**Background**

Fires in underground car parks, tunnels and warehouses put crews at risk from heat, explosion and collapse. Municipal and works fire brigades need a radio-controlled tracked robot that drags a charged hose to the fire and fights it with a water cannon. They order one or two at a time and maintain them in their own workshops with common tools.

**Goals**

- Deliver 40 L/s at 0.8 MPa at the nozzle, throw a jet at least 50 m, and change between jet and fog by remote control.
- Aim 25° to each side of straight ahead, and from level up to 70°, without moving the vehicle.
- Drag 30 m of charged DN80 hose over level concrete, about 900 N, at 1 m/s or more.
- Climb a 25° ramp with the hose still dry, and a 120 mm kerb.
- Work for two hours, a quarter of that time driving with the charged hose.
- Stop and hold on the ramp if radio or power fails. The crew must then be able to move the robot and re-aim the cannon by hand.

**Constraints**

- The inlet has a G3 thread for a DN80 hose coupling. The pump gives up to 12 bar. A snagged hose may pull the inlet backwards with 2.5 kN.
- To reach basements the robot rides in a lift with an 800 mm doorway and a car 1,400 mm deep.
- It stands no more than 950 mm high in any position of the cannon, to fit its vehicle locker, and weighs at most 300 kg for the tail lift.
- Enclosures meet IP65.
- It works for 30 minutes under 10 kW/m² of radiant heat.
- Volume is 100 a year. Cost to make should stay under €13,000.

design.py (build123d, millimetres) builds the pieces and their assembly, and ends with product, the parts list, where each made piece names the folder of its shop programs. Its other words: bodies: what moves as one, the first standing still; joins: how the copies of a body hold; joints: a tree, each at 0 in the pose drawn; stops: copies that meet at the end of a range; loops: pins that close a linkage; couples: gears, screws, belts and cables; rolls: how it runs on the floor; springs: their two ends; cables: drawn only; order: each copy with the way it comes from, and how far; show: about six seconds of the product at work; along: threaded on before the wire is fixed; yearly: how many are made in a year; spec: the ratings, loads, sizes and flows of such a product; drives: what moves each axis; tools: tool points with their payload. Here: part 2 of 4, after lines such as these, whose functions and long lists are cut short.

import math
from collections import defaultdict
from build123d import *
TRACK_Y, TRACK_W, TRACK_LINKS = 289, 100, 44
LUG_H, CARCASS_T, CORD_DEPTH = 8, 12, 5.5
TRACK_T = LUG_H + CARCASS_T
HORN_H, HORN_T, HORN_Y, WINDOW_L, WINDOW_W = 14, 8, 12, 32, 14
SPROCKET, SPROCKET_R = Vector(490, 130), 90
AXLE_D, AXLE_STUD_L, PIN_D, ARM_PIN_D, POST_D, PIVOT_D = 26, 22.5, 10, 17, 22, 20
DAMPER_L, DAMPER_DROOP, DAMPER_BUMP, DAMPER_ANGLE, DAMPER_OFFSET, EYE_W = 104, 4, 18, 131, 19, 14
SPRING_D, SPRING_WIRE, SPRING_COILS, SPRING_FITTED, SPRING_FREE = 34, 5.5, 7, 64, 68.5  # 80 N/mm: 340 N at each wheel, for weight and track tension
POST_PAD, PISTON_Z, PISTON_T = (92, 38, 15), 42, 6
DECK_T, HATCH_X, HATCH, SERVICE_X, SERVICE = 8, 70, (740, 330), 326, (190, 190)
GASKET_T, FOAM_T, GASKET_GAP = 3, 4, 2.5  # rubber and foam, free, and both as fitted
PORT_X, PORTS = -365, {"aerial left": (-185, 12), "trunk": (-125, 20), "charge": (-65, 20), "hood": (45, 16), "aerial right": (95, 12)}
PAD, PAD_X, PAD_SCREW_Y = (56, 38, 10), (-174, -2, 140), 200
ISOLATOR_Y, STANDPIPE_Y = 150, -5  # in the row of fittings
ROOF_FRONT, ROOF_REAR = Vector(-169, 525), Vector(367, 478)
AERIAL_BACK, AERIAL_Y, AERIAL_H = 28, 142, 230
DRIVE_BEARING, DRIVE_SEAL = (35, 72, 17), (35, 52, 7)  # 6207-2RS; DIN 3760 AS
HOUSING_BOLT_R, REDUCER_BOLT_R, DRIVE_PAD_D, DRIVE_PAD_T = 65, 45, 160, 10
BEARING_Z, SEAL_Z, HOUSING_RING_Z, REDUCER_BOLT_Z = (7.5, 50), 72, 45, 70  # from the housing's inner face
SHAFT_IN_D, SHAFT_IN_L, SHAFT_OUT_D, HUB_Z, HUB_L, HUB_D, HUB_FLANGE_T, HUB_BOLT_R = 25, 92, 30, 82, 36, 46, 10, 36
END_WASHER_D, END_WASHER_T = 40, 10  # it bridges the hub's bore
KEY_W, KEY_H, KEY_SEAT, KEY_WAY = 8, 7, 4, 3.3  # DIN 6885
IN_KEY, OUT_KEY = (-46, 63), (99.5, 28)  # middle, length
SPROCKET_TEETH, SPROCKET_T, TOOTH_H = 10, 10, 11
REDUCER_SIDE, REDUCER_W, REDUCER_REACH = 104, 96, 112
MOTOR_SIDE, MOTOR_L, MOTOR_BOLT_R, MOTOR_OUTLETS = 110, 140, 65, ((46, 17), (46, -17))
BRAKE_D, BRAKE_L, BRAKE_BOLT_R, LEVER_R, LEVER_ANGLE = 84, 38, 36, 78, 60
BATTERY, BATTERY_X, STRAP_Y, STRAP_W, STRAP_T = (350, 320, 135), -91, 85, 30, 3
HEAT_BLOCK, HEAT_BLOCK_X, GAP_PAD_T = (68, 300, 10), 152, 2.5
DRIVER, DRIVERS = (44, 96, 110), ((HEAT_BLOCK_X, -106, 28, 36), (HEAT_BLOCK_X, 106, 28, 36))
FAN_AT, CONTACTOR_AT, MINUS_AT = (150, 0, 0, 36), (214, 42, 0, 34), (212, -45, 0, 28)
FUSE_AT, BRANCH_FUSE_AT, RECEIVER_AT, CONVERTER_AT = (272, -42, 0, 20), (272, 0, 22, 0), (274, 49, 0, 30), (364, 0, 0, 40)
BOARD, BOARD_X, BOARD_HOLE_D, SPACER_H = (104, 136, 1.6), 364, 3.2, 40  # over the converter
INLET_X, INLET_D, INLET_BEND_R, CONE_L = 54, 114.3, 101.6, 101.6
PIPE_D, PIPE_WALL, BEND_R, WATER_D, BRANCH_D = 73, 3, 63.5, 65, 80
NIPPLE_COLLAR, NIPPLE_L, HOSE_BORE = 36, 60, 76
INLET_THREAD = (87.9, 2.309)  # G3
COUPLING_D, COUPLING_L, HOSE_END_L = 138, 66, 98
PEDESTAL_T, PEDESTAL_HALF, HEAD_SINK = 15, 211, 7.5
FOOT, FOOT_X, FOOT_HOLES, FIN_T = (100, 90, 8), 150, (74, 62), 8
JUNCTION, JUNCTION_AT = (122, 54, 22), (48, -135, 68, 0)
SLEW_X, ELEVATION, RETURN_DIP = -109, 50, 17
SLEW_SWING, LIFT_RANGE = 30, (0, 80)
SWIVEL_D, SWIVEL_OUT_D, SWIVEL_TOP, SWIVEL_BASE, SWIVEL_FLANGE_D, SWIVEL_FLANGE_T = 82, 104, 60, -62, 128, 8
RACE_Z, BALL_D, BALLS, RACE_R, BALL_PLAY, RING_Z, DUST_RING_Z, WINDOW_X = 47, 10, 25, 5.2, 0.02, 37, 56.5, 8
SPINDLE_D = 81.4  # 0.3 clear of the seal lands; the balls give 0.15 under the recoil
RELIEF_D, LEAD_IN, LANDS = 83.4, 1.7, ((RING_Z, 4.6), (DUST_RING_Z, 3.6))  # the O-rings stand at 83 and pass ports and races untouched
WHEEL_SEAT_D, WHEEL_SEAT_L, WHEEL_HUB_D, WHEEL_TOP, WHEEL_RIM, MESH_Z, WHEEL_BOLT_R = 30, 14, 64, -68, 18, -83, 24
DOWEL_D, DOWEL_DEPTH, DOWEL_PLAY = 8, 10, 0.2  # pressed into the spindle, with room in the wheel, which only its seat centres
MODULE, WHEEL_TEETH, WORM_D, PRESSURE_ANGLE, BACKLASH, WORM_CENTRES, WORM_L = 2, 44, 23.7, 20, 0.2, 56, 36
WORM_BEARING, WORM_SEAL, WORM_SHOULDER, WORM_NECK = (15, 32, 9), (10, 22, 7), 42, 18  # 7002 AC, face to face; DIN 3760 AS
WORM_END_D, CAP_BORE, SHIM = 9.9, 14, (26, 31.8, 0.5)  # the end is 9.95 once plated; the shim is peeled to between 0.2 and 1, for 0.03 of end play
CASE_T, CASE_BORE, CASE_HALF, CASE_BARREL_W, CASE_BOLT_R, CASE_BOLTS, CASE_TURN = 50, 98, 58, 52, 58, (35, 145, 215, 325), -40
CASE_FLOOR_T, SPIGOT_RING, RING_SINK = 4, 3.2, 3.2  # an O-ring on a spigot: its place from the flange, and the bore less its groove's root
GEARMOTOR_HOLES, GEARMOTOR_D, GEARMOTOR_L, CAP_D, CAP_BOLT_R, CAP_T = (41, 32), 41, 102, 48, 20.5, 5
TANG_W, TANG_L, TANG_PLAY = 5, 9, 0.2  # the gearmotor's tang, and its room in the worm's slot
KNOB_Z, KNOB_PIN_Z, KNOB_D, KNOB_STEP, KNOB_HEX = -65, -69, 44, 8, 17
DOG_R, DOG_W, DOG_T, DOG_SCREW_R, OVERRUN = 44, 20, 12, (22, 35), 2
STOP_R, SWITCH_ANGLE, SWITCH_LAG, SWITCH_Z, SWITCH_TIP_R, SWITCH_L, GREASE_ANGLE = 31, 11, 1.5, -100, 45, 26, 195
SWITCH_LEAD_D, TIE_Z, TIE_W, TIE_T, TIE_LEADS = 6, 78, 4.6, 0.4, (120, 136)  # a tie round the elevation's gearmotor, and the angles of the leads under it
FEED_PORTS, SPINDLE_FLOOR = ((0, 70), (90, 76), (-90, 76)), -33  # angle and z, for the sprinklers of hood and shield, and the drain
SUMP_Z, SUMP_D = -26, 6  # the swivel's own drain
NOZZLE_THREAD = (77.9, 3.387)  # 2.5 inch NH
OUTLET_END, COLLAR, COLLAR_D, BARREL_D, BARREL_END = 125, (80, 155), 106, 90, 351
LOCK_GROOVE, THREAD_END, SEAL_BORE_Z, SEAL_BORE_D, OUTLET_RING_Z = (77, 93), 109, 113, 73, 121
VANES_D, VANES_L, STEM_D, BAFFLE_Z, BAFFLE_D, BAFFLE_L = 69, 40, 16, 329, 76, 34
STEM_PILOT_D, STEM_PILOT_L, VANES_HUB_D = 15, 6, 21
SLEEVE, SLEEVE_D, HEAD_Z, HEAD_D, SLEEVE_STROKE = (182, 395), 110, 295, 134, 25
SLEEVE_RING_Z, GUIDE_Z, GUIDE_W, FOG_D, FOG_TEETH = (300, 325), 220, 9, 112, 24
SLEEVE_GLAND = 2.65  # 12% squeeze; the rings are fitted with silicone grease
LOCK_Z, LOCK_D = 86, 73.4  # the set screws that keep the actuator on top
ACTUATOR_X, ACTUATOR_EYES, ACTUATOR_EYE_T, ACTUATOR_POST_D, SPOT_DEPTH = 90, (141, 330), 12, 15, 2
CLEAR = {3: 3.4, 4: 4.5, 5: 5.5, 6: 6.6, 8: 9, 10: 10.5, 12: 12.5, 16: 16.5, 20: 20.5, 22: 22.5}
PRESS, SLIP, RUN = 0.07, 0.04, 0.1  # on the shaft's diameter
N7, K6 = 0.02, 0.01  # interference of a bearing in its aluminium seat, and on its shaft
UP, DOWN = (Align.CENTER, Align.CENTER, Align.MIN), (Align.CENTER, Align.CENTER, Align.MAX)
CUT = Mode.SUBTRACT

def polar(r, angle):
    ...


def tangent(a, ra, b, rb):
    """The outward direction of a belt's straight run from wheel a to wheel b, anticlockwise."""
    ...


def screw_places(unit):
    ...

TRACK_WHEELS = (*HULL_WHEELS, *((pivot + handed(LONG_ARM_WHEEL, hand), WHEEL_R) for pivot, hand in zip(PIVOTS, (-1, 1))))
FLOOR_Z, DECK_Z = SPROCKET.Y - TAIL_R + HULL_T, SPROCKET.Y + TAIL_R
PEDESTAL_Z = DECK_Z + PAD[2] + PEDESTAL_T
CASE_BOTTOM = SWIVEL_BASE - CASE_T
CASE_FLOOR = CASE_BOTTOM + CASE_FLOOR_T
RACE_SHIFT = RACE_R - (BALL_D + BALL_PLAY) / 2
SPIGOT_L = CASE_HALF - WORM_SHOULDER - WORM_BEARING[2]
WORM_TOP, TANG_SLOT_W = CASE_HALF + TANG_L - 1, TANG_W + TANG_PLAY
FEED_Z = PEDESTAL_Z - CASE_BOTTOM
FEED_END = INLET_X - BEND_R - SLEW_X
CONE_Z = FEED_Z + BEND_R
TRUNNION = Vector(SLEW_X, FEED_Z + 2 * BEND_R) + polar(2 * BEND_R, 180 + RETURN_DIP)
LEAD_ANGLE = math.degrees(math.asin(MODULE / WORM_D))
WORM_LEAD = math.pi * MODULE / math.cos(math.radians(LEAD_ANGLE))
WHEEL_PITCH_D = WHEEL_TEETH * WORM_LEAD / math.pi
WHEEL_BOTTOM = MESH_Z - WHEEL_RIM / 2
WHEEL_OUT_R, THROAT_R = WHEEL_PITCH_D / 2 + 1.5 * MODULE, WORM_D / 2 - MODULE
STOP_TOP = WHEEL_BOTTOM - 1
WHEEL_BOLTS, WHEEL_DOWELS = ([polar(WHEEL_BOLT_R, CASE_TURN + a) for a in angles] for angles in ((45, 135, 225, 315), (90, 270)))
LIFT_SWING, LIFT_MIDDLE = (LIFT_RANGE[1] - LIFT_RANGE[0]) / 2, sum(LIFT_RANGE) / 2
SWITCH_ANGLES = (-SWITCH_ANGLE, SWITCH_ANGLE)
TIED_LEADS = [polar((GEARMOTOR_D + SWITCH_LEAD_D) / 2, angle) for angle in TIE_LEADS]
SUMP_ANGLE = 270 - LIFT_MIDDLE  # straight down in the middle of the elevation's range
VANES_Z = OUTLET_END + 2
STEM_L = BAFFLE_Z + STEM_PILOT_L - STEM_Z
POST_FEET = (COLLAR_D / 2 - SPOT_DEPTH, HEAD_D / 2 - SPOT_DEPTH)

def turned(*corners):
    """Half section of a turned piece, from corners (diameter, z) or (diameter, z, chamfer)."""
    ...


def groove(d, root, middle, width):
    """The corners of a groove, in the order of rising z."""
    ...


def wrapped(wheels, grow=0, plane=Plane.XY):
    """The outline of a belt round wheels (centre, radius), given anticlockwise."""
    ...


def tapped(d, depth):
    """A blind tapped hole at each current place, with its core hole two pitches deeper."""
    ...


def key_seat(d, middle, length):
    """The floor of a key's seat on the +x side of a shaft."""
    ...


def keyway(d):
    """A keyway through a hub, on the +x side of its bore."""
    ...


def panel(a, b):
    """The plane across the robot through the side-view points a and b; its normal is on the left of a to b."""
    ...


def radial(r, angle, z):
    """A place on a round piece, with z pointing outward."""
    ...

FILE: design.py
def make_drive_shaft():
    """z = 0 is the housing's inner face."""
    d, width = DRIVE_BEARING[0] + K6, DRIVE_BEARING[2]
    inner, outer, end = SHAFT_IN_D - SLIP, SHAFT_OUT_D - SLIP, HUB_Z + HUB_L - 1
    with BuildPart() as shaft:
        revolve(turned((0, -SHAFT_IN_L), (inner, -SHAFT_IN_L, 1), (inner, 4), (d, 4, 1), (d, BEARING_Z[0] + width), (43, BEARING_Z[0] + width, 0.5),
                       (43, BEARING_Z[1], 0.5), (d, BEARING_Z[1]), (d, HUB_Z, 0.5), (outer, HUB_Z), (outer, end, 1), (0, end)), Axis.Z)
        extrude(key_seat(SHAFT_IN_D, *IN_KEY), KEY_H, mode=CUT)
        extrude(key_seat(SHAFT_OUT_D, *OUT_KEY), KEY_H, mode=CUT)
        with Locations((0, 0, end)):
            tapped(10, 18)
    return shaft.part


def make_sprocket_hub():
    with BuildPart() as hub:
        revolve(turned((SHAFT_OUT_D, 0, 0.5), (88, 0, 0.5), (88, HUB_FLANGE_T, 0.5), (HUB_D - 0.3, HUB_FLANGE_T), (HUB_D - 0.3, HUB_L, 1), (SHAFT_OUT_D, HUB_L, 0.5)), Axis.Z)
        keyway(SHAFT_OUT_D)
        with PolarLocations(HUB_BOLT_R, 5):
            Hole(8 / 2)
    return hub.part


def make_sprocket():
    with BuildPart() as sprocket:
        with BuildSketch() as outline:
            Circle(SPROCKET_R)
            with PolarLocations(SPROCKET_R, SPROCKET_TEETH):
                Polygon((-3, -17), (TOOTH_H, -9), (TOOTH_H, 9), (-3, 17), align=None)
            fillet([v for v in outline.vertices() if Vector(v).length > SPROCKET_R + 1], 4)
            with PolarLocations(62, 5, 36):
                Circle(16, mode=CUT)
        extrude(amount=SPROCKET_T)
        Hole(HUB_D / 2)
        with PolarLocations(HUB_BOLT_R, 5):
            Hole(CLEAR[8] / 2)
    return sprocket.part


def make_end_washer():
    return ring(CLEAR[10], END_WASHER_D, END_WASHER_T)


# ---------------------------------------------------------------- waterway and cannon
def make_pedestal():
    """Two bridges over the lid: the front one carries the cannon, the rear one the riser's foot."""
    with BuildPart() as pedestal:
        with BuildSketch() as outline:
            for x0, x1, half in ((PAD_X[0] - 14, PAD_X[1] + 14, PEDESTAL_HALF), (PAD_X[1], FOOT_X, 40), (FOOT_X - 52, FOOT_X + 52, PEDESTAL_HALF)):
                with Locations(((x0 + x1) / 2, 0)):
                    Rectangle(x1 - x0, 2 * half)
            fillet(outline.vertices(), 10)
        extrude(amount=-PEDESTAL_T)
        with Locations(*[(x, s * PAD_SCREW_Y) for x in PAD_X for s in (-1, 1)]):
            Hole(CLEAR[8] / 2)
        with Locations(*[Vector(SLEW_X, 0) + polar(CASE_BOLT_R, a + CASE_TURN) for a in CASE_BOLTS]), Locations(Pos(0, 0, -PEDESTAL_T) * Rot(180, 0, 0)):
            CounterBoreHole(CLEAR[6] / 2, 11 / 2, HEAD_SINK)
        with Locations((FOOT_X, 0)), GridLocations(*FOOT_HOLES, 2, 2):
            Hole(8 / 2)
        with Locations(*screw_places(JUNCTION_AT)):
            Hole(4 / 2)
    return pedestal.part


def make_riser_foot():
    with BuildPart() as foot:
        with BuildSketch():
            RectangleRounded(*FOOT[:2], 8)
        extrude(amount=FOOT[2])
        with GridLocations(*FOOT_HOLES, 2, 2):
            Hole(CLEAR[8] / 2)
    return foot.part


def make_riser_fin():
    """Takes the hose's pull from the back of the riser to its foot; the origin is the middle of the cone's small end."""
    centre, heel, low = Vector(-BEND_R, 0), BEND_R + PIPE_D / 2, PEDESTAL_Z + FOOT[2] - CONE_Z
    top = Vector(PIPE_D / 2, 0) + Vector((INLET_D - PIPE_D) / 2, CONE_L) * 0.8
    toe = FOOT_X - INLET_X
    with BuildPart() as fin:
        with BuildSketch():
            with BuildLine():
                seam = CenterArc(centre, heel, -55, 55)
                Polyline(seam @ 1, top, top + Vector(16, 0), (toe + 42, low), (toe - 42, low), (toe - 42, low + 40), seam @ 0)
            make_face()
        extrude(amount=FIN_T / 2, both=True)
    return fin.part


def make_inlet_nipple():
    d = INLET_THREAD[0]
    with BuildPart() as nipple:
        revolve(turned((INLET_D - 2 * PIPE_WALL, 0), (INLET_D, 0, 1), (INLET_D, NIPPLE_COLLAR, 1), (d - 3.5, NIPPLE_COLLAR), (d - 3.5, NIPPLE_COLLAR + 4.15),
                       (d, NIPPLE_COLLAR + 4.15), (d, NIPPLE_L, 1.5), (HOSE_BORE, NIPPLE_L, 0.5), (HOSE_BORE, NIPPLE_COLLAR - 6)), Axis.Z)
    return nipple.part


def saddle_cut():
    Cylinder(SWIVEL_OUT_D / 2, 2 * BRANCH_D, rotation=(90, 0, 0), mode=CUT)


def make_feed_branch():
    with BuildPart() as branch:
        revolve(turned((WATER_D, 32), (BRANCH_D - 1, 32), (BRANCH_D - 1, FEED_END - 8), (PIPE_D, FEED_END), (WATER_D, FEED_END, 1)), Axis.Z)
        saddle_cut()
        with Locations(*[radial(BRANCH_D / 2 - SPOT_DEPTH, *port) for port in FEED_PORTS]):
            Cylinder(9, SPOT_DEPTH, align=UP, mode=CUT)
            Cylinder(10 / 2, 12, align=DOWN, mode=CUT)  # M10 x 1, for the sprinklers and the drain
    return branch.part


def make_outlet_branch():
    """An O-ring on its nose seals the nozzle anywhere in its last turn, so that the actuator can be set on top."""
    d, nose = NOZZLE_THREAD[0], SEAL_BORE_D - RUN
    with BuildPart() as branch:
        revolve(turned((WATER_D, 32), (BRANCH_D - 1, 32), (BRANCH_D - 1, LOCK_GROOVE[0]), (LOCK_D, LOCK_GROOVE[0]), (LOCK_D, LOCK_GROOVE[1]), (d, LOCK_GROOVE[1]),
                       (d, THREAD_END, 2), (nose, THREAD_END), *groove(nose, SEAL_BORE_D - RING_SINK, OUTLET_RING_Z, 2.5), (nose, OUTLET_END, 0.5), (WATER_D, OUTLET_END)), Axis.Z)
        saddle_cut()
    return branch.part


def ball_races(shift):
    with Locations((0, 0, -RACE_Z), (0, 0, RACE_Z)):
        Torus(SWIVEL_D / 2 + shift, RACE_R, mode=CUT)


def seal_lands():
    """The corners of the housing's bore, in the order of rising z: a land for each O-ring, with a lead-in of 22 degrees at both sides."""
    return [corner for z, width in sorted((s * z, width) for z, width in LANDS for s in (-1, 1))
            for corner in ((RELIEF_D, z - width / 2 - LEAD_IN), (SWIVEL_D, z - width / 2), (SWIVEL_D, z + width / 2), (RELIEF_D, z + width / 2 + LEAD_IN))]


def make_swivel_housing():
    flange, pilot = SWIVEL_BASE + SWIVEL_FLANGE_T, CASE_BORE - RUN
    with BuildPart() as housing:
        revolve(turned((RELIEF_D, WHEEL_TOP, 0.5), (pilot, WHEEL_TOP, 0.5), *groove(pilot, CASE_BORE - RING_SINK, SWIVEL_BASE - SPIGOT_RING, 2.5), (pilot, SWIVEL_BASE),
                       (SWIVEL_FLANGE_D, SWIVEL_BASE, 0.5), (SWIVEL_FLANGE_D, flange, 0.5), (SWIVEL_OUT_D, flange), (SWIVEL_OUT_D, SWIVEL_TOP, 2), *seal_lands()[::-1]), Axis.Z)
        ball_races(-RACE_SHIFT)
        with Locations(radial(0, 0, 0)):
            Cylinder(WATER_D / 2, SWIVEL_OUT_D, align=UP, mode=CUT)
        with Locations(*[radial(SWIVEL_D / 2 - 2, 180, z) for z in (-RACE_Z, RACE_Z)]):
            Cylinder(12 / 2, 20, align=UP, mode=CUT)  # ball ports
        with Locations(radial(SWIVEL_OUT_D / 2 - SPOT_DEPTH, SUMP_ANGLE, SUMP_Z)):
            Cylinder(9, SPOT_DEPTH, align=UP, mode=CUT)
            Cylinder(10 / 2, 12, align=DOWN, mode=CUT)  # M10 x 1, for the drain
        with Locations(*[polar(CASE_BOLT_R, a + CASE_TURN) for a in CASE_BOLTS]):
            Hole(6 / 2)
    return housing.part


def make_swivel_spindle():
    """Water passes its window between two O-rings, so that the pressure puts no thrust between spindle and housing. Only the balls carry it."""
    d, seat, end = SPINDLE_D, WHEEL_SEAT_D - SLIP, WHEEL_TOP - WHEEL_SEAT_L
    water, dust = ([groove(d, SWIVEL_D - depth, s * z, width) for s in (-1, 1)] for depth, z, width in ((5, RING_Z, 4.15), (3.4, DUST_RING_Z, 2.5)))
    with BuildPart() as spindle:
        revolve(turned((0, end), (seat, end, 0.5), (seat, WHEEL_TOP), (d, WHEEL_TOP, 1), *dust[0], *water[0], *water[1], *dust[1], (d, SWIVEL_TOP, 0.5), (PIPE_D, SWIVEL_TOP),
                       (PIPE_D, BEND_R, 0.5), (WATER_D, BEND_R, 1), (WATER_D, SPINDLE_FLOOR), (0, SPINDLE_FLOOR)), Axis.Z)
        ball_races(RACE_SHIFT)
        with Locations((WINDOW_X, 0)):
            Box(SWIVEL_D, SWIVEL_D, WATER_D - 1, align=(Align.MIN, Align.CENTER, Align.CENTER), mode=CUT)
        with Locations(radial(0, SUMP_ANGLE, SUMP_Z)):
            Cylinder(SUMP_D / 2, SWIVEL_D, align=UP, mode=CUT)
        with Locations(*WHEEL_BOLTS), Locations(Pos(0, 0, WHEEL_TOP) * Rot(180, 0, 0)):
            tapped(8, 17)
        with Locations(*WHEEL_DOWELS), Locations((0, 0, WHEEL_TOP)):
            Cylinder(DOWEL_D / 2, DOWEL_DEPTH, align=UP, mode=CUT)
    return spindle.part


def throat_rise(h):
    """How much further from the wheel's axis the hob cuts, h from the wheel's middle plane."""
    hob_r = WORM_D / 2 + 1.25 * MODULE
    return hob_r - math.sqrt(hob_r**2 - h**2)


def tooth_gap(h):
    """The involute section of a gap between the wheel's teeth, h from its middle plane."""
    pitch_r, rise, lead = WHEEL_PITCH_D / 2, throat_rise(h), math.radians(LEAD_ANGLE)
    pressure = math.atan(math.tan(math.radians(PRESSURE_ANGLE)) / math.cos(lead))
    radii = [pitch_r + rise + k * MODULE for k in (-1.25, 0, 1.25)]
    rolls = [math.acos(pitch_r * math.cos(pressure) / r) for r in radii]
    halves = [(WORM_LEAD / 2 + BACKLASH - 2 * rise * math.tan(pressure)) / WHEEL_PITCH_D - math.tan(pressure) + pressure + math.tan(a) - a for a in rolls]
    left, right = ([polar(r, math.degrees(h * math.tan(lead) / pitch_r + s * half)) for r, half in zip(radii, halves)] for s in (-1, 1))
    with BuildSketch(Plane.XY.offset(MESH_Z + h)) as section:
        with BuildLine():
            ThreePointArc(*left)
            Line(left[2], right[2])
            ThreePointArc(*right[::-1])
            Line(right[0], left[0])
        make_face()
    return section.sketch


def make_worm_wheel():
    """A gear maker's wheel, throated so that its teeth wrap the worm. Four screws clamp it to the spindle's end, good for 170 N m; two dowels clock it and back them up."""
    with BuildPart() as gap:
        loft([tooth_gap(k * (WHEEL_RIM + 1) / 4) for k in range(-2, 3)])
    with BuildPart() as wheel:
        revolve(turned((WHEEL_SEAT_D, WHEEL_BOTTOM), (2 * WHEEL_OUT_R, WHEEL_BOTTOM), (2 * WHEEL_OUT_R, WHEEL_BOTTOM + WHEEL_RIM), (WHEEL_HUB_D, WHEEL_BOTTOM + WHEEL_RIM),
                       (WHEEL_HUB_D, WHEEL_TOP), (WHEEL_SEAT_D, WHEEL_TOP, 0.8)), Axis.Z)
        with Locations((0, 0, MESH_Z)):
            Torus(WORM_CENTRES, THROAT_R, mode=CUT)
        with Locations(*WHEEL_BOLTS), Locations(Pos(0, 0, WHEEL_BOTTOM) * Rot(180, 0, 0)):
            CounterBoreHole(CLEAR[8] / 2, 14 / 2, MESH_Z - WHEEL_BOTTOM)
        with Locations(*WHEEL_DOWELS):
            Hole((DOWEL_D + DOWEL_PLAY) / 2)
        with PolarLocations(0, 2, CASE_TURN), Locations(*[(r, 0) for r in DOG_SCREW_R]):
            Hole(6 / 2)  # for the limit dog: one pair for each axis
        with PolarLocations(0, WHEEL_TEETH, 90 + CASE_TURN + 180 / WHEEL_TEETH):
            add(gap.part, mode=CUT)
    return wheel.part


def dog_flanks(spread, start, end):
    """Both flanks of a limit dog's stem, spread by an angle to each side, each as two points between the radii start and end."""
    return [[polar(DOG_W / 2, s * (spread + 90)) + polar(r, s * spread) for r in (start, end)] for s in (-1, 1)]


def limit_dog(swing):
    """Sets the range of its axis; the origin is the swivel's axis. Both switches see its rim inside the range, so that a broken lead stops the axis too."""
    right, left = dog_flanks(LIFT_SWING - swing, DOG_SCREW_R[0] + 2, DOG_SCREW_R[1] + 5)
    half, heel = swing + SWITCH_ANGLE - SWITCH_LAG, DOG_SCREW_R[0] - 7
    with BuildPart() as dog:
        with BuildSketch():
            Polygon((0, 0), polar(2 * DOG_R, -half), polar(2 * DOG_R, half), align=None)
            Circle(DOG_R, mode=Mode.INTERSECT)
            Circle(STOP_R + 1, mode=CUT)
            Polygon((heel, -7), *right, *left[::-1], (heel, 7), align=None)
        extrude(amount=-DOG_T)
        with Locations(*[(r, 0) for r in DOG_SCREW_R]):
            Hole(CLEAR[6] / 2)
    return dog.part


def make_limit_dog():
    return limit_dog(LIFT_SWING)


def make_slew_dog():
    return limit_dog(SLEW_SWING)


def make_worm():
    """One right-hand start; at less than 5 degrees of lead it locks itself. The end that runs in the seal is hardened, ground and nickel-plated."""
    d, width = WORM_BEARING[0] + K6, WORM_BEARING[2]
    tip, root, slope = WORM_D + 2 * MODULE, WORM_D - 2.5 * MODULE, math.tan(math.radians(PRESSURE_ANGLE))
    gap = [(size, WORM_LEAD / 4 + (size - WORM_D) / 2 * slope) for size in (root, tip + 1)]
    with BuildPart() as turn:
        with BuildLine():
            Helix(WORM_LEAD, WORM_LEAD, WORM_D / 2)
        sweep(turned(*gap, *[(size, -half) for size, half in gap[::-1]]), is_frenet=True)
    with BuildPart() as worm:
        revolve(turned((0, KNOB_Z - 14), (WORM_END_D, KNOB_Z - 14, 0.5), (WORM_END_D, -WORM_SHOULDER - width), (d, -WORM_SHOULDER - width, 0.5), (d, -WORM_SHOULDER),
                       (WORM_NECK, -WORM_SHOULDER), (WORM_NECK, -WORM_L / 2), (tip, -WORM_L / 2), (tip, WORM_L / 2), (WORM_NECK, WORM_L / 2), (WORM_NECK, WORM_SHOULDER),
                       (d, WORM_SHOULDER), (d, WORM_TOP, 0.5), (0, WORM_TOP)), Axis.Z)
        for k in range(-4, 4):
            with Locations((0, 0, k * WORM_LEAD)):
                add(turn.part, mode=CUT)
        with Locations((0, 0, WORM_TOP)):
            Box(2 * d, TANG_SLOT_W, TANG_L, align=DOWN, mode=CUT)  # for the gearmotor's tang
        with Locations(radial(0, 0, KNOB_PIN_Z)):
            Hole(3 / 2)
    return worm.part


def worm_end(s, along):
    """A place on the worm's axis in a gear case, z outward; s = 1 is the motor's end."""
    return Location(Plane((s * along, WORM_CENTRES, MESH_Z), x_dir=(0, -1, 0), z_dir=(s, 0, 0)))


def stop_outline():
    """The boss in the gear case's floor, less the way that the limit dog sweeps."""
    right, left = dog_flanks(LIFT_SWING + OVERRUN, 0, 2 * STOP_R)
    with BuildSketch(Plane.XY.offset(CASE_FLOOR)) as outline:
        Circle(STOP_R)
        Polygon(*right, *left[::-1], align=None, mode=CUT)
        Circle(DOG_W / 2, mode=CUT)
    return outline.sketch


def grease_outlet():
    """The seat of a gear case's relief valve, z outward. It lies behind the worm, so that fresh grease passes the teeth"""
    return radial(WORM_CENTRES + CASE_BARREL_W / 2, 90, MESH_Z)


def make_gear_case():
    """A closed cup, full of grease; what the gun or the heat adds leaves by the relief valve."""
    with BuildPart() as case:
        with BuildSketch(Plane.XY.offset(CASE_BOTTOM)) as outline:
            Circle(SWIVEL_FLANGE_D / 2)
            Rectangle(2 * CASE_HALF, WORM_CENTRES + CASE_BARREL_W / 2, align=(Align.CENTER, Align.MIN))
            fillet([v for v in outline.vertices() if 1 < v.Y < WORM_CENTRES], 11)
        extrude(amount=CASE_T)
        revolve(turned((0, CASE_FLOOR), (CASE_BORE, CASE_FLOOR), (CASE_BORE, SWIVEL_BASE - 1), (CASE_BORE + 2, SWIVEL_BASE), (0, SWIVEL_BASE)), Axis.Z, mode=CUT)
        extrude(stop_outline(), STOP_TOP - CASE_FLOOR)
        with Locations(worm_end(1, 0)):
            Hole((WORM_BEARING[1] - N7) / 2)
        with Locations(worm_end(1, CASE_HALF), worm_end(-1, CASE_HALF)):
            Cone(WORM_BEARING[1] / 2 - 1, WORM_BEARING[1] / 2 + 1, 2, align=DOWN, mode=CUT)
        with Locations(*[polar(CASE_BOLT_R, a) for a in CASE_BOLTS]):
            Hole(CLEAR[6] / 2)
        with Locations(worm_end(1, CASE_HALF)), GridLocations(*GEARMOTOR_HOLES, 2, 2):
            tapped(4, 10)
        with Locations(worm_end(-1, CASE_HALF)), PolarLocations(CAP_BOLT_R, 4, 45):
            tapped(3, 9)
        with Locations(*[radial(SWITCH_TIP_R, a, SWITCH_Z) for a in (*SWITCH_ANGLES, GREASE_ANGLE)]):
            Cylinder(8 / 2, 30, align=UP, mode=CUT)  # M8 x 1, made tight with thread sealant
        with Locations(grease_outlet()):
            Cylinder(8 / 2, CASE_BARREL_W / 2, align=DOWN, mode=CUT)  # M8 x 1
    return case.part


def bearing_spigot(length):
    """The corners of a spigot that holds a worm's bearing and carries an O-ring, from its end to its flange."""
    d = WORM_BEARING[1] - RUN
    return [(d, -length, 0.4), *groove(d, WORM_BEARING[1] - RING_SINK, -SPIGOT_RING, 2.5), (d, 0)]


def make_worm_cap():
    """Holds the worm's bearings through the shim that sets them. Its mouth is wide, so that water runs off the seal."""
    (_, seat, width), length = WORM_SEAL, SPIGOT_L - SHIM[2]
    floor = width + 1 - SPIGOT_L
    with BuildPart() as cap:
        revolve(turned((seat, -length, 0.5), *bearing_spigot(length), (CAP_D, 0), (CAP_D, CAP_T, 0.5), (CAP_BORE, CAP_T, 1), (CAP_BORE, floor), (seat, floor)), Axis.Z)
        with PolarLocations(CAP_BOLT_R, 4, 45):
            Hole(CLEAR[3] / 2)
    return cap.part


def make_hand_knob():
    """Turns the worm when the power is off: by its knurled rim, or by a crank or spanner on its hexagon."""
    with BuildPart() as knob:
        revolve(turned((10, 0, 0.5), (20, 0, 0.5), (20, KNOB_STEP), (KNOB_D, KNOB_STEP, 1), (KNOB_D, 2 * KNOB_STEP, 1), (10, 2 * KNOB_STEP)), Axis.Z)
        extrude(hexagon(KNOB_HEX, 2 * KNOB_STEP), KNOB_STEP)
        Hole(10 / 2)
        with Locations(radial(0, 0, KNOB_Z - KNOB_PIN_Z)):
            Hole(3 / 2)
    return knob.part


def spot_faced(d, depth, face):
    """A tapped hole in a spot face on a round piece."""
    Cylinder(face / 2, 2 * SPOT_DEPTH, align=UP, mode=CUT)
    tapped(d, depth)


def make_nozzle_body():
    d, thread = BARREL_D - 2 * RUN, NOZZLE_THREAD[0]
    with BuildPart() as body:
        revolve(turned((thread, COLLAR[0]), (COLLAR_D, COLLAR[0], 2), (COLLAR_D, COLLAR[1], 1), (d, COLLAR[1]),
                       *[corner for z in SLEEVE_RING_Z for corner in groove(d, BARREL_D - 2 * SLEEVE_GLAND, z, 4.15)], (d, BARREL_END, 1), (WATER_D, BARREL_END, 7.5),
                       (WATER_D, VANES_Z + VANES_L), (VANES_D, VANES_Z + VANES_L), (VANES_D, VANES_Z), (SEAL_BORE_D, VANES_Z), (SEAL_BORE_D, SEAL_BORE_Z + LEAD_IN),
                       (SEAL_BORE_D + 1.2, SEAL_BORE_Z), (thread + 1, SEAL_BORE_Z), (thread + 1, SEAL_BORE_Z - 6), (thread, SEAL_BORE_Z - 6)), Axis.Z)
        with Locations(radial(POST_FEET[0], 0, ACTUATOR_EYES[0])):
            spot_faced(6, 11.5, 18)
        with Locations(*[radial(BARREL_D / 2 - 1, a, GUIDE_Z) for a in (-90, 90)]):
            spot_faced(5, 7.2, 10)
        with Locations(*[radial(0, a, LOCK_Z) for a in (-90, 90)]):
            Cylinder(6 / 2, COLLAR_D, align=UP, mode=CUT)
    return body.part


def stem_seat(face, way):
    """The corners of a recess that centres one of the stem's pilots, from its mouth to the screw's hole."""
    return [(STEM_PILOT_D, face, 0.5), (STEM_PILOT_D, face + way * STEM_PILOT_L), (CLEAR[8], face + way * STEM_PILOT_L)]


def make_vanes():
    """Straightens the stream and carries the baffle's stem."""
    with BuildPart() as vanes:
        revolve(turned((CLEAR[8], 0), (VANES_D + PRESS, 0), (VANES_D + PRESS, VANES_L, 0.5), *stem_seat(VANES_L, -1)), Axis.Z)
        with BuildSketch() as windows:
            Circle(WATER_D / 2)
            Circle(VANES_HUB_D / 2, mode=CUT)
            with PolarLocations(0, 2, 0, 180):
                Rectangle(VANES_D, 4, mode=CUT)
            fillet(windows.vertices(), 3.5)
        extrude(amount=VANES_L, mode=CUT)
    return vanes.part


def make_stem():
    pilot, length = STEM_PILOT_D - SLIP, STEM_PILOT_L + 1
    with BuildPart() as stem:
        revolve(turned((0, 0), (pilot, 0, 0.5), (pilot, length), (STEM_D, length), (STEM_D, STEM_L - length), (pilot, STEM_L - length), (pilot, STEM_L, 0.5), (0, STEM_L)), Axis.Z)
        with Locations(Rot(180, 0, 0), Pos(0, 0, STEM_L)):
            tapped(8, 14)
    return stem.part


def make_baffle():
    """Leaves a ring of 1080 mm2 at the body's lip: 40 L/s at 0.8 MPa, which takes 1.0 MPa at the inlet."""
    with BuildPart() as baffle:
        revolve(turned(*stem_seat(0, 1)[::-1], (BAFFLE_D, 0, 28), (BAFFLE_D, BAFFLE_L, 1), (15, BAFFLE_L), (15, BAFFLE_L - 10), (CLEAR[8], BAFFLE_L - 10)), Axis.Z)
    return baffle.part


def make_sleeve():
    """Forward it gathers the water into a jet; drawn back, it frees the cone of 90 degrees, which its teeth break into fog."""
    back, tip = SLEEVE
    with BuildPart() as sleeve:
        revolve(turned((BARREL_D, back, 1.5), (SLEEVE_D, back, 3), (SLEEVE_D, HEAD_Z), (HEAD_D, HEAD_Z, 8), (HEAD_D, tip, 3), (FOG_D, tip), (FOG_D, tip - 8),
                       (BARREL_D + 1, tip - 14), (BARREL_D + 1, tip - 36), (BARREL_D, tip - 38)), Axis.Z)
        with Locations((0, 0, tip)), PolarLocations(FOG_D / 2, FOG_TEETH):
            Cylinder(5, 7, align=DOWN, mode=CUT)
        with BuildSketch(Plane.XZ):
            with Locations((0, GUIDE_Z + SLEEVE_STROKE / 2)):
                SlotCenterToCenter(SLEEVE_STROKE, GUIDE_W, rotation=90)
        extrude(amount=SLEEVE_D, both=True, mode=CUT)
        with Locations(radial(POST_FEET[1], 0, ACTUATOR_EYES[1])):
            spot_faced(6, 11.5, 18)
    return sleeve.part


def make_actuator_post_rear():
    return ring(CLEAR[6], ACTUATOR_POST_D, ACTUATOR_X - ACTUATOR_EYE_T / 2 - POST_FEET[0])


def make_actuator_post_front():
    return ring(CLEAR[6], ACTUATOR_POST_D, ACTUATOR_X - ACTUATOR_EYE_T / 2 - POST_FEET[1])

# ---------------------------------------------------------------- standard parts
def hexagon(across, z=0):
    with BuildSketch(Plane.XY.offset(z)) as outline:
        RegularPolygon(across / 2, 6, major_radius=False)
    return outline.sketch


def ring(bore, d, length):
    with BuildPart() as part:
        Cylinder(d / 2, length, align=UP)
        Hole(bore / 2)
    return part.part


def revolved(*corners):
    with BuildPart() as part:
        revolve(turned(*corners), Axis.Z)
    return part.part


def cap_screw(d, length):
    """ISO 4762"""
    head, key = {3: (5.5, 2.5), 4: (7, 3), 5: (8.5, 4), 6: (10, 5), 8: (13, 6)}[d]
    with BuildPart() as screw:
        revolve(turned((0, -length), (d, -length, 0.1 * d), (d, 0), (head, 0), (head, d, 0.08 * d), (0, d)), Axis.Z)
        extrude(hexagon(key, d), -0.55 * d, mode=CUT)
    return screw.part


def button_screw(d, length):
    """ISO 7380"""
    head, key = {5: (9.5, 3), 6: (10.5, 4), 8: (14, 5)}[d]
    with BuildPart() as screw:
        revolve(turned((0, -length), (d, -length, 0.6), (d, 0), (head, 0), (head, 0.55 * d), (0, 0.55 * d)), Axis.Z)
        fillet(screw.edges().sort_by(Axis.Z)[-1], 0.47 * d)
        extrude(hexagon(key, 0.55 * d), -0.33 * d, mode=CUT)
    return screw.part


def hex_bolt(d, length, across, head):
    """ISO 4017"""
    with BuildPart() as bolt:
        revolve(turned((0, -length), (d, -length, 0.6), (d, 0), (0, 0)), Axis.Z)
        extrude(hexagon(across), head)
    return bolt.part


def nut(d, across, height, collar=0):
    with BuildPart() as part:
        extrude(hexagon(across), height)
        if collar:
            Cylinder(0.47 * across, height + collar, align=UP)
        Hole(d / 2)
    return part.part


def dowel(d, length):
    """ISO 2338"""
    return revolved((0, 0), (d, 0, 0.1 * d), (d, length, 0.1 * d), (0, length))


def spring_pin(d, length):
    """ISO 8752, as it sits in its hole."""
    with BuildPart() as pin:
        revolve(turned((0.6 * d, 0), (d, 0, 0.1 * d), (d, length, 0.1 * d), (0.6 * d, length)), Axis.Z)
        Box(d, 0.1 * d, length, align=(Align.MIN, Align.CENTER, Align.MIN), mode=CUT)
    return pin.part


def o_ring(bore, cord):
    with BuildPart() as part:
        Torus((bore + cord) / 2, cord / 2)
    return part.part


def bearing_ring(size, outer):
    bore, d, width = size
    split = bore + 0.32 * (d - bore)
    seat, race = (d, split + 0.1) if outer else (bore, split)
    return revolved((seat, 0, 0.4), (race, 0), (race, width), (seat, width, 0.4))


def circlip(groove_d, width, t):
    """DIN 472, as it sits in its groove."""
    with BuildPart() as clip:
        Cylinder(groove_d / 2, t, align=UP)
        Hole(groove_d / 2 - width)
        Box(groove_d, 2 * width, 3 * t, align=(Align.MIN, Align.CENTER, Align.CENTER), mode=CUT)
    return clip.part


def key(length):
    """DIN 6885 A, lying on z = 0 along x."""
    with BuildPart() as part:
        with BuildSketch():
            SlotOverall(length, KEY_W)
        extrude(amount=KEY_H)
    return part.part


def make_e_clip():
    with BuildPart() as clip:
        Cylinder(8, 1, align=UP)
        Hole(4)
        Box(10, 6.5, 3, align=(Align.MIN, Align.CENTER, Align.CENTER), mode=CUT)
    return clip.part


def make_ball():
    with BuildPart() as ball:
        Sphere(BALL_D / 2)
    return ball.part


def set_screw(d, length):
    """ISO 4026"""
    with BuildPart() as screw:
        revolve(turned((0, -length), (d, -length, 0.6), (d, 0), (0, 0)), Axis.Z)
        extrude(hexagon(d / 2), -0.39 * length, mode=CUT)
    return screw.part


def cable_gland(d):
    with BuildPart() as gland:
        revolve(turned((0, -9), (d, -9), (d, 7), (d + 3, 7), (d + 3, d + 6, 3), (0, d + 6)), Axis.Z)
        extrude(hexagon(d + 4), 5)
        Hole(d / 2 - 3.5)
    return gland.part


def make_board_spacer():
    with BuildPart() as spacer:
        extrude(hexagon(5.5), SPACER_H)
        Cylinder(3 / 2, 5, align=DOWN)
        with Locations((0, 0, SPACER_H)):
            Cylinder(3 / 2, 7, align=DOWN, mode=CUT)
    return spacer.part


def deck_connector(d):
    """A bulkhead socket with its plug in; z = 0 is the deck."""
    with BuildPart() as connector:
        revolve(turned((0, -14), (d, -14), (d, 9), (d + 5, 9, 1), (d + 5, 21, 1), (d - 2, 21), (d - 2, 28, 1), (0, 28)), Axis.Z)
        extrude(hexagon(d + 5), 4)
    return connector.part


def make_gap_pad():
    with BuildPart() as pad:
        Box(HEAT_BLOCK[0] - 4, HEAT_BLOCK[1] - 4, GAP_PAD_T, align=DOWN)
    return pad.part


# ---------------------------------------------------------------- bought units
def track_stations(phase):
    """A place on the track's inner face at each pitch, x outward, starting under the sprocket."""
    runs = [tangent(*TRACK_WHEELS[k - 1], *TRACK_WHEELS[k]) for k in (*range(len(TRACK_WHEELS)), 0)]
    legs = []
    for k, (centre, r) in enumerate(TRACK_WHEELS):
        arc = math.radians((runs[k + 1] - runs[k]) % 360) * (r + CORD_DEPTH)
        legs.append((centre, r, runs[k], arc, (TRACK_WHEELS[(k + 1) % len(TRACK_WHEELS)][0] - centre).dot(polar(1, runs[k + 1] + 90))))
    pitch = sum(arc + straight for *_, arc, straight in legs) / TRACK_LINKS
    places, s = [], (phase * pitch - math.radians(runs[0] + 90) * (SPROCKET_R + CORD_DEPTH)) % pitch
    for centre, r, start, arc, straight in legs:
        while s < arc + straight and len(places) < TRACK_LINKS:
            angle = start + math.degrees(min(s, arc) / (r + CORD_DEPTH))
            places.append(Pos(centre + polar(r, angle) + polar(max(s - arc, 0), angle + 90)) * Rot(0, 0, angle))
            s += pitch
        s -= arc + straight
    return places


def make_track():
    cores = track_stations(0)
    with BuildPart() as track:
        with BuildSketch():
            add(wrapped(TRACK_WHEELS, CARCASS_T))
            with Locations(*cores):
                Polygon((CARCASS_T - 3, -14), (TRACK_T, -9), (TRACK_T, 9), (CARCASS_T - 3, 14), align=None)
            add(wrapped(TRACK_WHEELS), mode=CUT)
        extrude(amount=TRACK_W / 2, both=True)
        with BuildSketch(Plane.XY.offset(-HORN_Y), Plane.XY.offset(HORN_Y)), Locations(*cores):
            Polygon((-HORN_H, -5), (2, -12), (2, 12), (-HORN_H, 5), align=None)
        extrude(amount=HORN_T / 2, both=True)
        with Locations(*track_stations(0.5)):
            Box(2 * TRACK_T, WINDOW_L, WINDOW_W, mode=CUT)
    return track.part


def make_damper_body():
    """Its eye is at the origin, with the pin along y; the rod leaves along z."""
    seat, out, home = (DAMPER_L - SPRING_FITTED) / 2, PISTON_Z + PISTON_T + DAMPER_DROOP, PISTON_Z - DAMPER_BUMP
    with BuildPart() as body:
        revolve(turned((0, 7), (13, 7), (13, seat - 4), (SPRING_D + 2, seat - 4), (SPRING_D + 2, seat), (22, seat), (22, out + 4), (8.1, out + 4), (8.1, out), (18, out), (18, home), (0, home)), Axis.Z)
        Cylinder(10, EYE_W, rotation=(90, 0, 0))
        Cylinder(PIN_D / 2, EYE_W, rotation=(90, 0, 0), mode=CUT)
    return body.part


def make_damper_rod():
    seat = (DAMPER_L + SPRING_FITTED) / 2
    with BuildPart() as rod:
        revolve(turned((0, PISTON_Z), (17.9, PISTON_Z), (17.9, PISTON_Z + PISTON_T), (8, PISTON_Z + PISTON_T), (8, seat - 3), (22, seat - 3), (22, seat), (SPRING_D + 2, seat),
                       (SPRING_D + 2, seat + 4), (13, seat + 4), (13, DAMPER_L - 7), (0, DAMPER_L - 7)), Axis.Z)
        with Locations((0, 0, DAMPER_L)):
            Cylinder(10, EYE_W, rotation=(90, 0, 0))
            Cylinder(PIN_D / 2, EYE_W, rotation=(90, 0, 0), mode=CUT)
    return rod.part


def shaft_seal(bore, d, width):
    return revolved((bore + 3, 0), (d, 0, 0.5), (d, width), (bore - 0.4, width), (bore + 2, width - 2), (bore - 0.6, 2))


def reducer_input(along):
    """A place on the reducer's input axis, z toward the output."""
    return Pos(-along, 0, -REDUCER_W / 2) * Rot(0, 90, 0)


def make_reducer_case():
    """z = 0 is the face that meets the drive housing; the motor lies toward -x."""
    with BuildPart() as case:
        with BuildSketch():
            RectangleRounded(REDUCER_SIDE, REDUCER_SIDE, 24)
        extrude(amount=-REDUCER_W)
        revolve(turned((0, 0), (DRIVE_BEARING[1] - RUN, 0), (DRIVE_BEARING[1] - RUN, 4, 1), (0, 4)), Axis.Z)
        with Locations(reducer_input(REDUCER_REACH)):
            Cylinder(43, REDUCER_REACH - 40, align=UP)
            Box(MOTOR_SIDE, MOTOR_SIDE, 14, align=UP)
            Cylinder(95 / 2, 4, align=UP, mode=CUT)
            Cylinder(16.05, REDUCER_REACH - 30, align=UP, mode=CUT)
            with PolarLocations(MOTOR_BOLT_R, 4, 45):
                Cylinder(8 / 2, 14, align=UP, mode=CUT)
        Hole(20.05)
        with Locations((0, 0, -REDUCER_W / 2)):
            Cylinder(35.5, 36.2, mode=CUT)
        with Locations(reducer_input(70)):
            Cylinder(30.5, 24.2, mode=CUT)
        with PolarLocations(REDUCER_BOLT_R, 4, 45):
            tapped(8, 22)
    return case.part


def make_reducer_output():
    with BuildPart() as output:
        Cylinder(20, REDUCER_W, align=DOWN)
        with Locations((0, 0, -REDUCER_W / 2)):
            Cylinder(35, 36)
        Hole(SHAFT_IN_D / 2)
        Cone(SHAFT_IN_D / 2, SHAFT_IN_D / 2 + 1, 1, align=DOWN, mode=CUT)
        keyway(SHAFT_IN_D)
    return output.part


def make_reducer_input():
    with BuildPart() as sleeve:
        revolve(turned((19, 6), (32, 6), (32, 30), (60, 30), (60, 54), (32, 54), (32, REDUCER_REACH - 35.1), (0, REDUCER_REACH - 35.1), (0, 42), (19, 42)), Axis.Z)
        Box(12.3, 6, 42, align=(Align.MIN, Align.CENTER, Align.MIN), mode=CUT)
    return sleeve.part


def make_motor_stator():
    """z = 0 is its flange; the shaft points to +z."""
    with BuildPart() as stator:
        with BuildSketch() as outline:
            Rectangle(MOTOR_SIDE, MOTOR_SIDE)
            chamfer(outline.vertices(), 30)
        extrude(amount=-MOTOR_L)
        Box(MOTOR_SIDE, MOTOR_SIDE, 12, align=DOWN)
        Cylinder(94.9 / 2, 3, align=UP)
        Hole(10.05)
        with Locations((0, 0, -MOTOR_L / 2)):
            Cylinder(29, 90.2, mode=CUT)
        with PolarLocations(MOTOR_BOLT_R, 4, 45):
            Hole(CLEAR[8] / 2)
        with Locations((0, 0, -MOTOR_L)):
            with Locations(*MOTOR_OUTLETS):
                Cylinder(6.5, 10, align=DOWN)
            with PolarLocations(BRAKE_BOLT_R, 3):
                Cylinder(5 / 2, 10, align=UP, mode=CUT)
    return stator.part


def make_motor_rotor():
    with BuildPart() as rotor:
        revolve(turned((0, -MOTOR_L), (20, -MOTOR_L), (20, -115), (57, -115), (57, -25), (20, -25), (20, 4), (19, 4), (19, 40, 1), (0, 40)), Axis.Z)
        with Locations((0, 0, 10)):
            Box(12, 6, 28, align=(Align.MIN, Align.CENTER, Align.MIN))  # its key
        extrude(hexagon(16, -MOTOR_L), -16)  # the brake's hub
    return rotor.part


def make_brake_body():
    with BuildPart() as body:
        revolve(turned((22, 0), (BRAKE_D, 0), (BRAKE_D, BRAKE_L, 1), (0, BRAKE_L), (0, 18), (22, 18), (22, 13.1), (57, 13.1), (57, 4.9), (22, 4.9)), Axis.Z)
        with PolarLocations(LEVER_R, 1, LEVER_ANGLE):
            with Locations((6, 0, 14), (6, 0, BRAKE_L - 5)):
                Box(LEVER_R + 8 - BRAKE_D / 2, 12, 4, align=(Align.MAX, Align.CENTER, Align.MIN))
            with Locations((0, 0, BRAKE_L - 1)):
                Cylinder(1, BRAKE_L - 16, align=DOWN)
                Cylinder(4, 9, align=UP)
        with PolarLocations(BRAKE_BOLT_R, 3):
            Hole(CLEAR[5] / 2)
    return body.part


def make_brake_release():
    """The squeeze handle's cable screws onto it and holds its brake off, so that the dead robot rolls; a spring closes it again. Drawn with its cap"""
    with BuildPart() as release:
        revolve(turned((0, -14), (16, -14), (16, 20), (22, 20), (22, 44, 2), (0, 44)), Axis.Z)
        extrude(hexagon(22), 5)
    return release.part


def make_brake_disc():
    with BuildPart() as disc:
        with Locations((0, 0, 5)):
            Cylinder(28, 8, align=UP)
        extrude(hexagon(16), 20, mode=CUT)
    return disc.part


def make_battery():
    with BuildPart() as battery:
        Box(*BATTERY, align=UP)
        fillet(battery.edges().filter_by(Axis.Y), 5)
        with Locations(*[Pos(BATTERY[0] / 2, y, 112) * Rot(0, 90, 0) for y in (-35, 0)], Pos(-BATTERY[0] / 2, -40, 100) * Rot(0, -90, 0)):
            Cylinder(9, 8, align=UP)
        with Locations((0, 0, BATTERY[2])), GridLocations(BATTERY[0] - 110, 0, 2, 1):
            Box(60, 110, 30, align=DOWN, mode=CUT)
            Box(14, 110, 8, align=DOWN)  # sunk handles
    return battery.part


def footed(unit):
    """The 4 mm foot of a unit that is screwed to the tray or the pedestal, with its holes."""
    _, _, dx, dy = unit
    Box(max(2 * dx + 10, 20), max(2 * dy + 10, 20), 4, align=UP)
    with Locations(*screw_places((0, 0, dx, dy))):
        Hole(CLEAR[4] / 2)


def make_motor_driver():
    with BuildPart() as driver:
        Box(*DRIVER, align=UP)
        with Locations((-DRIVER[0] / 2, 0, 8)), GridLocations(0, 10, 1, 9):
            Box(16, 5, DRIVER[2], align=UP, mode=CUT)
        footed(DRIVERS[0])
    return driver.part


def make_fuse_holder():
    with BuildPart() as holder:
        Box(64, 26, 22, align=UP)
        with GridLocations(40, 0, 2, 1):
            Cylinder(6, 28, align=UP)
        footed(FUSE_AT)
    return holder.part


def make_branch_fuse():
    with BuildPart() as holder:
        Box(32, 16, 30, align=UP)
        footed(BRANCH_FUSE_AT)
    return holder.part


def make_contactor():
    with BuildPart() as contactor:
        Cylinder(26, 48, align=UP)
        with GridLocations(26, 0, 2, 1):
            Cylinder(9, 54, align=UP)
        footed(CONTACTOR_AT)
    return contactor.part


def make_minus_bar():
    with BuildPart() as bar:
        Box(40, 44, 18, align=UP)
        with GridLocations(22, 24, 2, 2):
            Cylinder(6, 26, align=UP)
        footed(MINUS_AT)
    return bar.part


def make_converter():
    with BuildPart() as converter:
        Box(60, 68, 34, align=UP)
        with Locations((0, 0, 34)), GridLocations(8, 0, 7, 1):
            Box(4, 68, 12, mode=CUT)
        footed(CONVERTER_AT)
    return converter.part


def make_fan():
    """Blows the bay's air along the motors to the hull."""
    with BuildPart() as fan:
        Box(25, 60, 64, align=UP)
        with Locations(radial(0, 0, 34)):
            Hole(28)
            Cylinder(13, 25)
            with PolarLocations(20, 7):
                Box(18, 1.5, 18, rotation=(40, 0, 0))
        footed(FAN_AT)
    return fan.part


def make_receiver():
    with BuildPart() as receiver:
        Box(54, 48, 24, align=UP)
        fillet(receiver.edges().filter_by(Axis.Z), 4)
        footed(RECEIVER_AT)
    return receiver.part


def make_junction_box():
    with BuildPart() as box:
        Box(*JUNCTION, align=UP)
        fillet(box.edges().filter_by(Axis.Z), 6)
        with GridLocations(28, 26, 4, 2):
            Cylinder(7.5, 36, align=UP)  # M12 plugs
        with Locations(Pos(-JUNCTION[0] / 2, -16, 13) * Rot(0, -90, 0)):
            Cylinder(9, 30, align=UP)  # the trunk's plug
            Cylinder(5, 4, align=DOWN)
        footed(JUNCTION_AT)
    return box.part


def make_isolator():
    """z = 0 is the panel's underside."""
    with BuildPart() as isolator:
        Box(50, 50, 36, align=DOWN)
        with GridLocations(0, 28, 1, 2):
            Cylinder(6, 46, align=DOWN)
        Cylinder(22 / 2, 16, align=UP)
        Box(20, 7, 42, align=UP)
    return isolator.part


def make_stop_button():
    with BuildPart() as button:
        revolve(turned((0, -40), (22, -40), (22, 0), (30, 0), (30, 10), (20, 10), (20, 18), (40, 18), (40, 30), (0, 30)), Axis.Z)
        fillet(button.edges().sort_by(Axis.Z)[-1], 7)
    return button.part


def make_charging_socket():
    return revolved((0, -24), (20, -24), (20, 0), (29, 0), (29, 3), (26, 3), (26, 10, 2), (0, 10))


def make_lamp():
    with BuildPart() as lamp:
        revolve(turned((0, -20), (20, -20), (20, 0), (84, 0), (84, 8, 1), (78, 8), (78, 22), (0, 22)), Axis.Z)
        fillet(lamp.edges().sort_by(Axis.Z)[-1], 7)
        with Locations((0, 0, 18)), Locations((0, 0), *[polar(22, a) for a in range(0, 360, 45)]):
            Sphere(7)  # a lens over each LED
    return lamp.part


def make_sprinkler():
    with BuildPart() as head:
        revolve(turned((5, -20), (12, -20), (12, 0), (33, 0), (33, 15), (2, 15), (2, 10), (5, 10)), Axis.Z)
        fillet(head.edges().filter_by(GeomType.CIRCLE).group_by(Axis.Z)[-1].sort_by(SortBy.RADIUS)[-1], 12)
    return head.part


def make_manifold():
    with BuildPart() as manifold:
        revolve(turned((6, -5), (10, -5), (10, 0), (17, 0), (17, 8), (28, 8), (28, 26, 1), (0, 26), (0, 16), (21, 16), (21, 11), (6, 11)), Axis.Z)
        with PolarLocations(8, 4, 45), Locations((0, 0, 14)):
            Cylinder(2, 12, align=UP, mode=CUT)
    return manifold.part


def make_twin_elbow():
    """z = 0 is its sealing face; both tubes leave along -y."""
    with BuildPart() as elbow:
        revolve(turned((0, -5), (10, -5), (10, 0), (0, 0)), Axis.Z)
        extrude(hexagon(14), 8)
        with Locations((0, 0, 15)):
            Box(22, 22, 14)
            Cylinder(3, 20, align=DOWN, mode=CUT)
            Box(16, 7, 7, mode=CUT)
            with GridLocations(11, 0, 2, 1), Locations(Rot(90, 0, 0)):
                Cylinder(2, 11, align=UP, mode=CUT)
    return elbow.part


def plug_valve(d, across, length, height):
    """A screw-in valve or vent; z = 0 is its sealing face."""
    with BuildPart() as valve:
        revolve(turned((0, -length), (d, -length, 0.5), (d, 0), (across - 1, 0), (across - 1, height, 1), (0, height)), Axis.Z)
        extrude(hexagon(across), height / 2)
    return valve.part


def make_aerial():
    return revolved((0, -14), (12, -14), (12, 0), (30, 0), (30, 4), (12, 12), (8, 42), (3, 46), (3, AERIAL_H - 8), (5, AERIAL_H - 8), (5, AERIAL_H, 1), (0, AERIAL_H))


def make_coupling():
    """DN80 fire coupling; z = 0 meets the nipple's collar."""
    d, seat = COUPLING_D, NIPPLE_L - NIPPLE_COLLAR + GASKET_GAP
    with BuildPart() as coupling:
        revolve(turned((INLET_THREAD[0], 0), (d, 0, 3), *[corner for z in (22, 36, 50) for corner in groove(d, d - 6, z, 4)], (d, COUPLING_L, 3), (104, COUPLING_L),
                       (104, COUPLING_L - 24), (HOSE_BORE, COUPLING_L - 24), (HOSE_BORE, seat), (INLET_THREAD[0], seat)), Axis.Z)
    return coupling.part


def make_hose_end():
    with BuildPart() as end:
        revolve(turned((HOSE_BORE, -24), (104, -24), (104, 0), (128, 0, 2), (128, 22, 3), (112, 22), (108, 52, 3), (88, 52), (88, 70), (96, 70, 1),
                       (96, 86, 1), (80, 86), (80, HOSE_END_L, 1), (HOSE_BORE - 4, HOSE_END_L)), Axis.Z)
        with Locations((0, 0, 20)), PolarLocations(56, 6, 30):
            Box(16, 14, 28, align=UP)  # spanner lugs
    return end.part


def make_gearmotor_case():
    """z = 0 is its flange; the spigot holds the worm's bearing."""
    with BuildPart() as case:
        Box(CASE_BARREL_W, 42, 8, align=UP)
        revolve(turned((0, -SPIGOT_L), *bearing_spigot(SPIGOT_L), (GEARMOTOR_D, 0), *groove(GEARMOTOR_D, 39, 52, 2), (GEARMOTOR_D, GEARMOTOR_L, 3), (0, GEARMOTOR_L)), Axis.Z)
        revolve(turned((0, -SPIGOT_L), (23, -SPIGOT_L), (23, 12), (10.1, 12), (10.1, 21.9), (31, 21.9), (31, 30.1), (0, 30.1)), Axis.Z, mode=CUT)
        with GridLocations(*GEARMOTOR_HOLES, 2, 2):
            Hole(CLEAR[4] / 2)
    return case.part


def make_gearmotor_shaft():
    with BuildPart() as shaft:
        revolve(turned((0, 0), (10, 0), (10, 22), (30, 22), (30, 30), (0, 30)), Axis.Z)
        with GridLocations(0, 2 * TANG_W, 1, 2):
            Box(12, TANG_W, TANG_L, align=UP, mode=CUT)
    return shaft.part


def make_limit_switch():
    """z = 0 is its sensing face; drawn with its lock nut."""
    with BuildPart() as switch:
        Cylinder(8 / 2, SWITCH_L, align=UP)
        extrude(hexagon(13, SWIVEL_FLANGE_D / 2 - SWITCH_TIP_R), 4)
    return switch.part


def make_cable_tie():
    """Holds the switches' leads low on the elevation's gearmotor, whose top comes up to the roof; its lock is left off"""
    bundle = [(Vector(0, 0), GEARMOTOR_D / 2), *((p, SWITCH_LEAD_D / 2) for p in TIED_LEADS)]
    with BuildPart() as tie:
        extrude(wrapped(bundle, TIE_T), TIE_W / 2, both=True)
        extrude(wrapped(bundle), TIE_W / 2, both=True, mode=CUT)
    return tie.part


def actuator_eye(z):
    with Locations(radial(0, 0, z)):
        Cylinder(9, ACTUATOR_EYE_T)
        Cylinder(6.2 / 2, ACTUATOR_EYE_T, mode=CUT)


def make_actuator_case():
    """z = 0 is its rear eye."""
    with BuildPart() as case:
        with BuildSketch(Plane.XY.offset(16)), Locations((4, 0)):
            RectangleRounded(46, 40, 12)
        extrude(amount=112)
        Box(10, 12, 18, align=UP)
        with Locations((0, 0, 150)):
            Cylinder(12, 24, align=DOWN)
            Cylinder(5.05, 75, align=DOWN, mode=CUT)
        actuator_eye(0)
    return case.part


def make_actuator_rod():
    with BuildPart() as rod:
        Cylinder(5, 85, align=DOWN)
        actuator_eye(0)
    return rod.part


def make_cable_saddle():
    with BuildPart() as saddle:
        Box(14, 26, 10, align=UP)
        Hole(5 / 2)
        with Locations(*[Pos(0, y, 5) * Rot(0, 90, 0) for y in (-8, 8)]):
            Hole(2.5)
    return saddle.part


def pipe_bend(d, r, angle):
    """Starts at the origin along z and turns toward +x."""
    with BuildPart() as bend:
        with BuildSketch():
            Circle(d / 2)
            Circle(d / 2 - PIPE_WALL, mode=CUT)
        revolve(axis=Axis((r, 0, 0), (0, 1, 0)), revolution_arc=angle)
    return bend.part


def make_riser_cone():
    return revolved((PIPE_D - 2 * PIPE_WALL, 0), (PIPE_D, 0), (INLET_D, CONE_L), (INLET_D - 2 * PIPE_WALL, CONE_L))


# ---------------------------------------------------------------- layout: where each copy goes, what holds it, and when
PLACES, BODIES = defaultdict(list), defaultdict(list, hull=[])
JOINS, JOINTS, STOPS, LOOPS, COUPLES, SPRINGS, DRIVES, ROLLING, ORDER = ([] for _ in range(9))
FLIP, UPRIGHT = Rot(180, 0, 0), Rot(90, 0, 0)
ABOVE, BELOW, AHEAD, BEHIND = (0, 0, 1), (0, 0, -1), (-1, 0, 0), (1, 0, 0)
OUT = (0, 0, 400)  # up out of the hull
SIDES = {-1: "left", 1: "right"}
JET = Vector(-math.cos(math.radians(ELEVATION)), 0, math.sin(math.radians(ELEVATION)))
SLEW_SWIVEL = Pos(SLEW_X, 0, FEED_Z)
LIFT_SWIVEL = Location(Plane((TRUNNION.X, 0, TRUNNION.Y), x_dir=JET, z_dir=(0, 1, 0)))
SLEW_CASE, LIFT_CASE = SLEW_SWIVEL * Rot(0, 0, CASE_TURN), LIFT_SWIVEL * Rot(0, 0, CASE_TURN + 180)
TIE = LIFT_CASE * worm_end(1, CASE_HALF + TIE_Z)
LIFT_LAG = LIFT_MIDDLE - ELEVATION  # how far the elevation's spindle stands turned in its housing
NOZZLE = Pos(TRUNNION.X, 0, TRUNNION.Y) * Rot(0, ELEVATION - 90, 0)
FEED = Location(Plane((SLEW_X, 0, FEED_Z), x_dir=(0, 1, 0), z_dir=BEHIND))
MANIFOLD, TWIN_ELBOW, DRAIN = (FEED * radial(BRANCH_D / 2 - SPOT_DEPTH, *port) for port in FEED_PORTS)
SUMP = radial(SWIVEL_OUT_D / 2 - SPOT_DEPTH, SUMP_ANGLE, SUMP_Z)
ROOF = Location(panel(ROOF_FRONT, ROOF_REAR))
ISOLATOR = Pos(PORT_X, ISOLATOR_Y, DECK_Z - DECK_T)


def up(z):
    return Pos(0, 0, z)


def axis_of(place):
    return place.z_axis.direction


def across(p, y, way):
    """The place (x, z) at y, with z pointing along way * y."""
    return Location(Plane((p.X, y, p.Y), x_dir=BEHIND, z_dir=(0, way, 0)))


def copy(piece, place, body="hull"):
    PLACES[piece].append(place)
    BODIES[body].append(f"{piece}-{len(PLACES[piece])}")
    return BODIES[body][-1]


def put(steps, piece, places, body="hull", way=1, travel=60, **joins):
    """One step of assembly: copies come from way, a vector, a sign along their own z or a list of moves. joins: kind=[copies]."""
    many = isinstance(places, list)
    names = [copy(piece, place, body) for place in (places if many else [places])]
    way = axis_of(places[0] if many else places) * way if isinstance(way, int) else way
    entry = {"path": way} if isinstance(way, list) else {"from": way, "travel": travel}
    steps.append({"put": names, **(entry if steps else {})})
    JOINS.extend([name, other, kind] for name in names for kind, others in joins.items() for other in others)
    return names if many else names[0]


def beside(steps, piece, place, body="hull", **joins):
    """A further part of the bought unit that the last step puts."""
    steps[-1]["put"].append(put([], piece, place, body, **joins))
    return steps[-1]["put"][-1]


def put_group(steps, name, built, way, travel):
    steps += [{"group": name, "steps": built}, {"put": ["@" + name], "from": way, "travel": travel}]


def joint(name, kind, on, place, **more):
    JOINTS.append({"name": name, "type": kind, "on": on, "moves": name, "at": place.position, "axis": axis_of(place), **more})


def put_bearing(steps, number, place, inside, outside, way):
    """inside and outside: (body, copy) that carry its rings."""
    put(steps, f"Bearing {number} outer ring", place, outside[0], way, 110, press=outside[1:])
    beside(steps, f"Bearing {number} inner ring", place, inside[0], press=inside[1:])
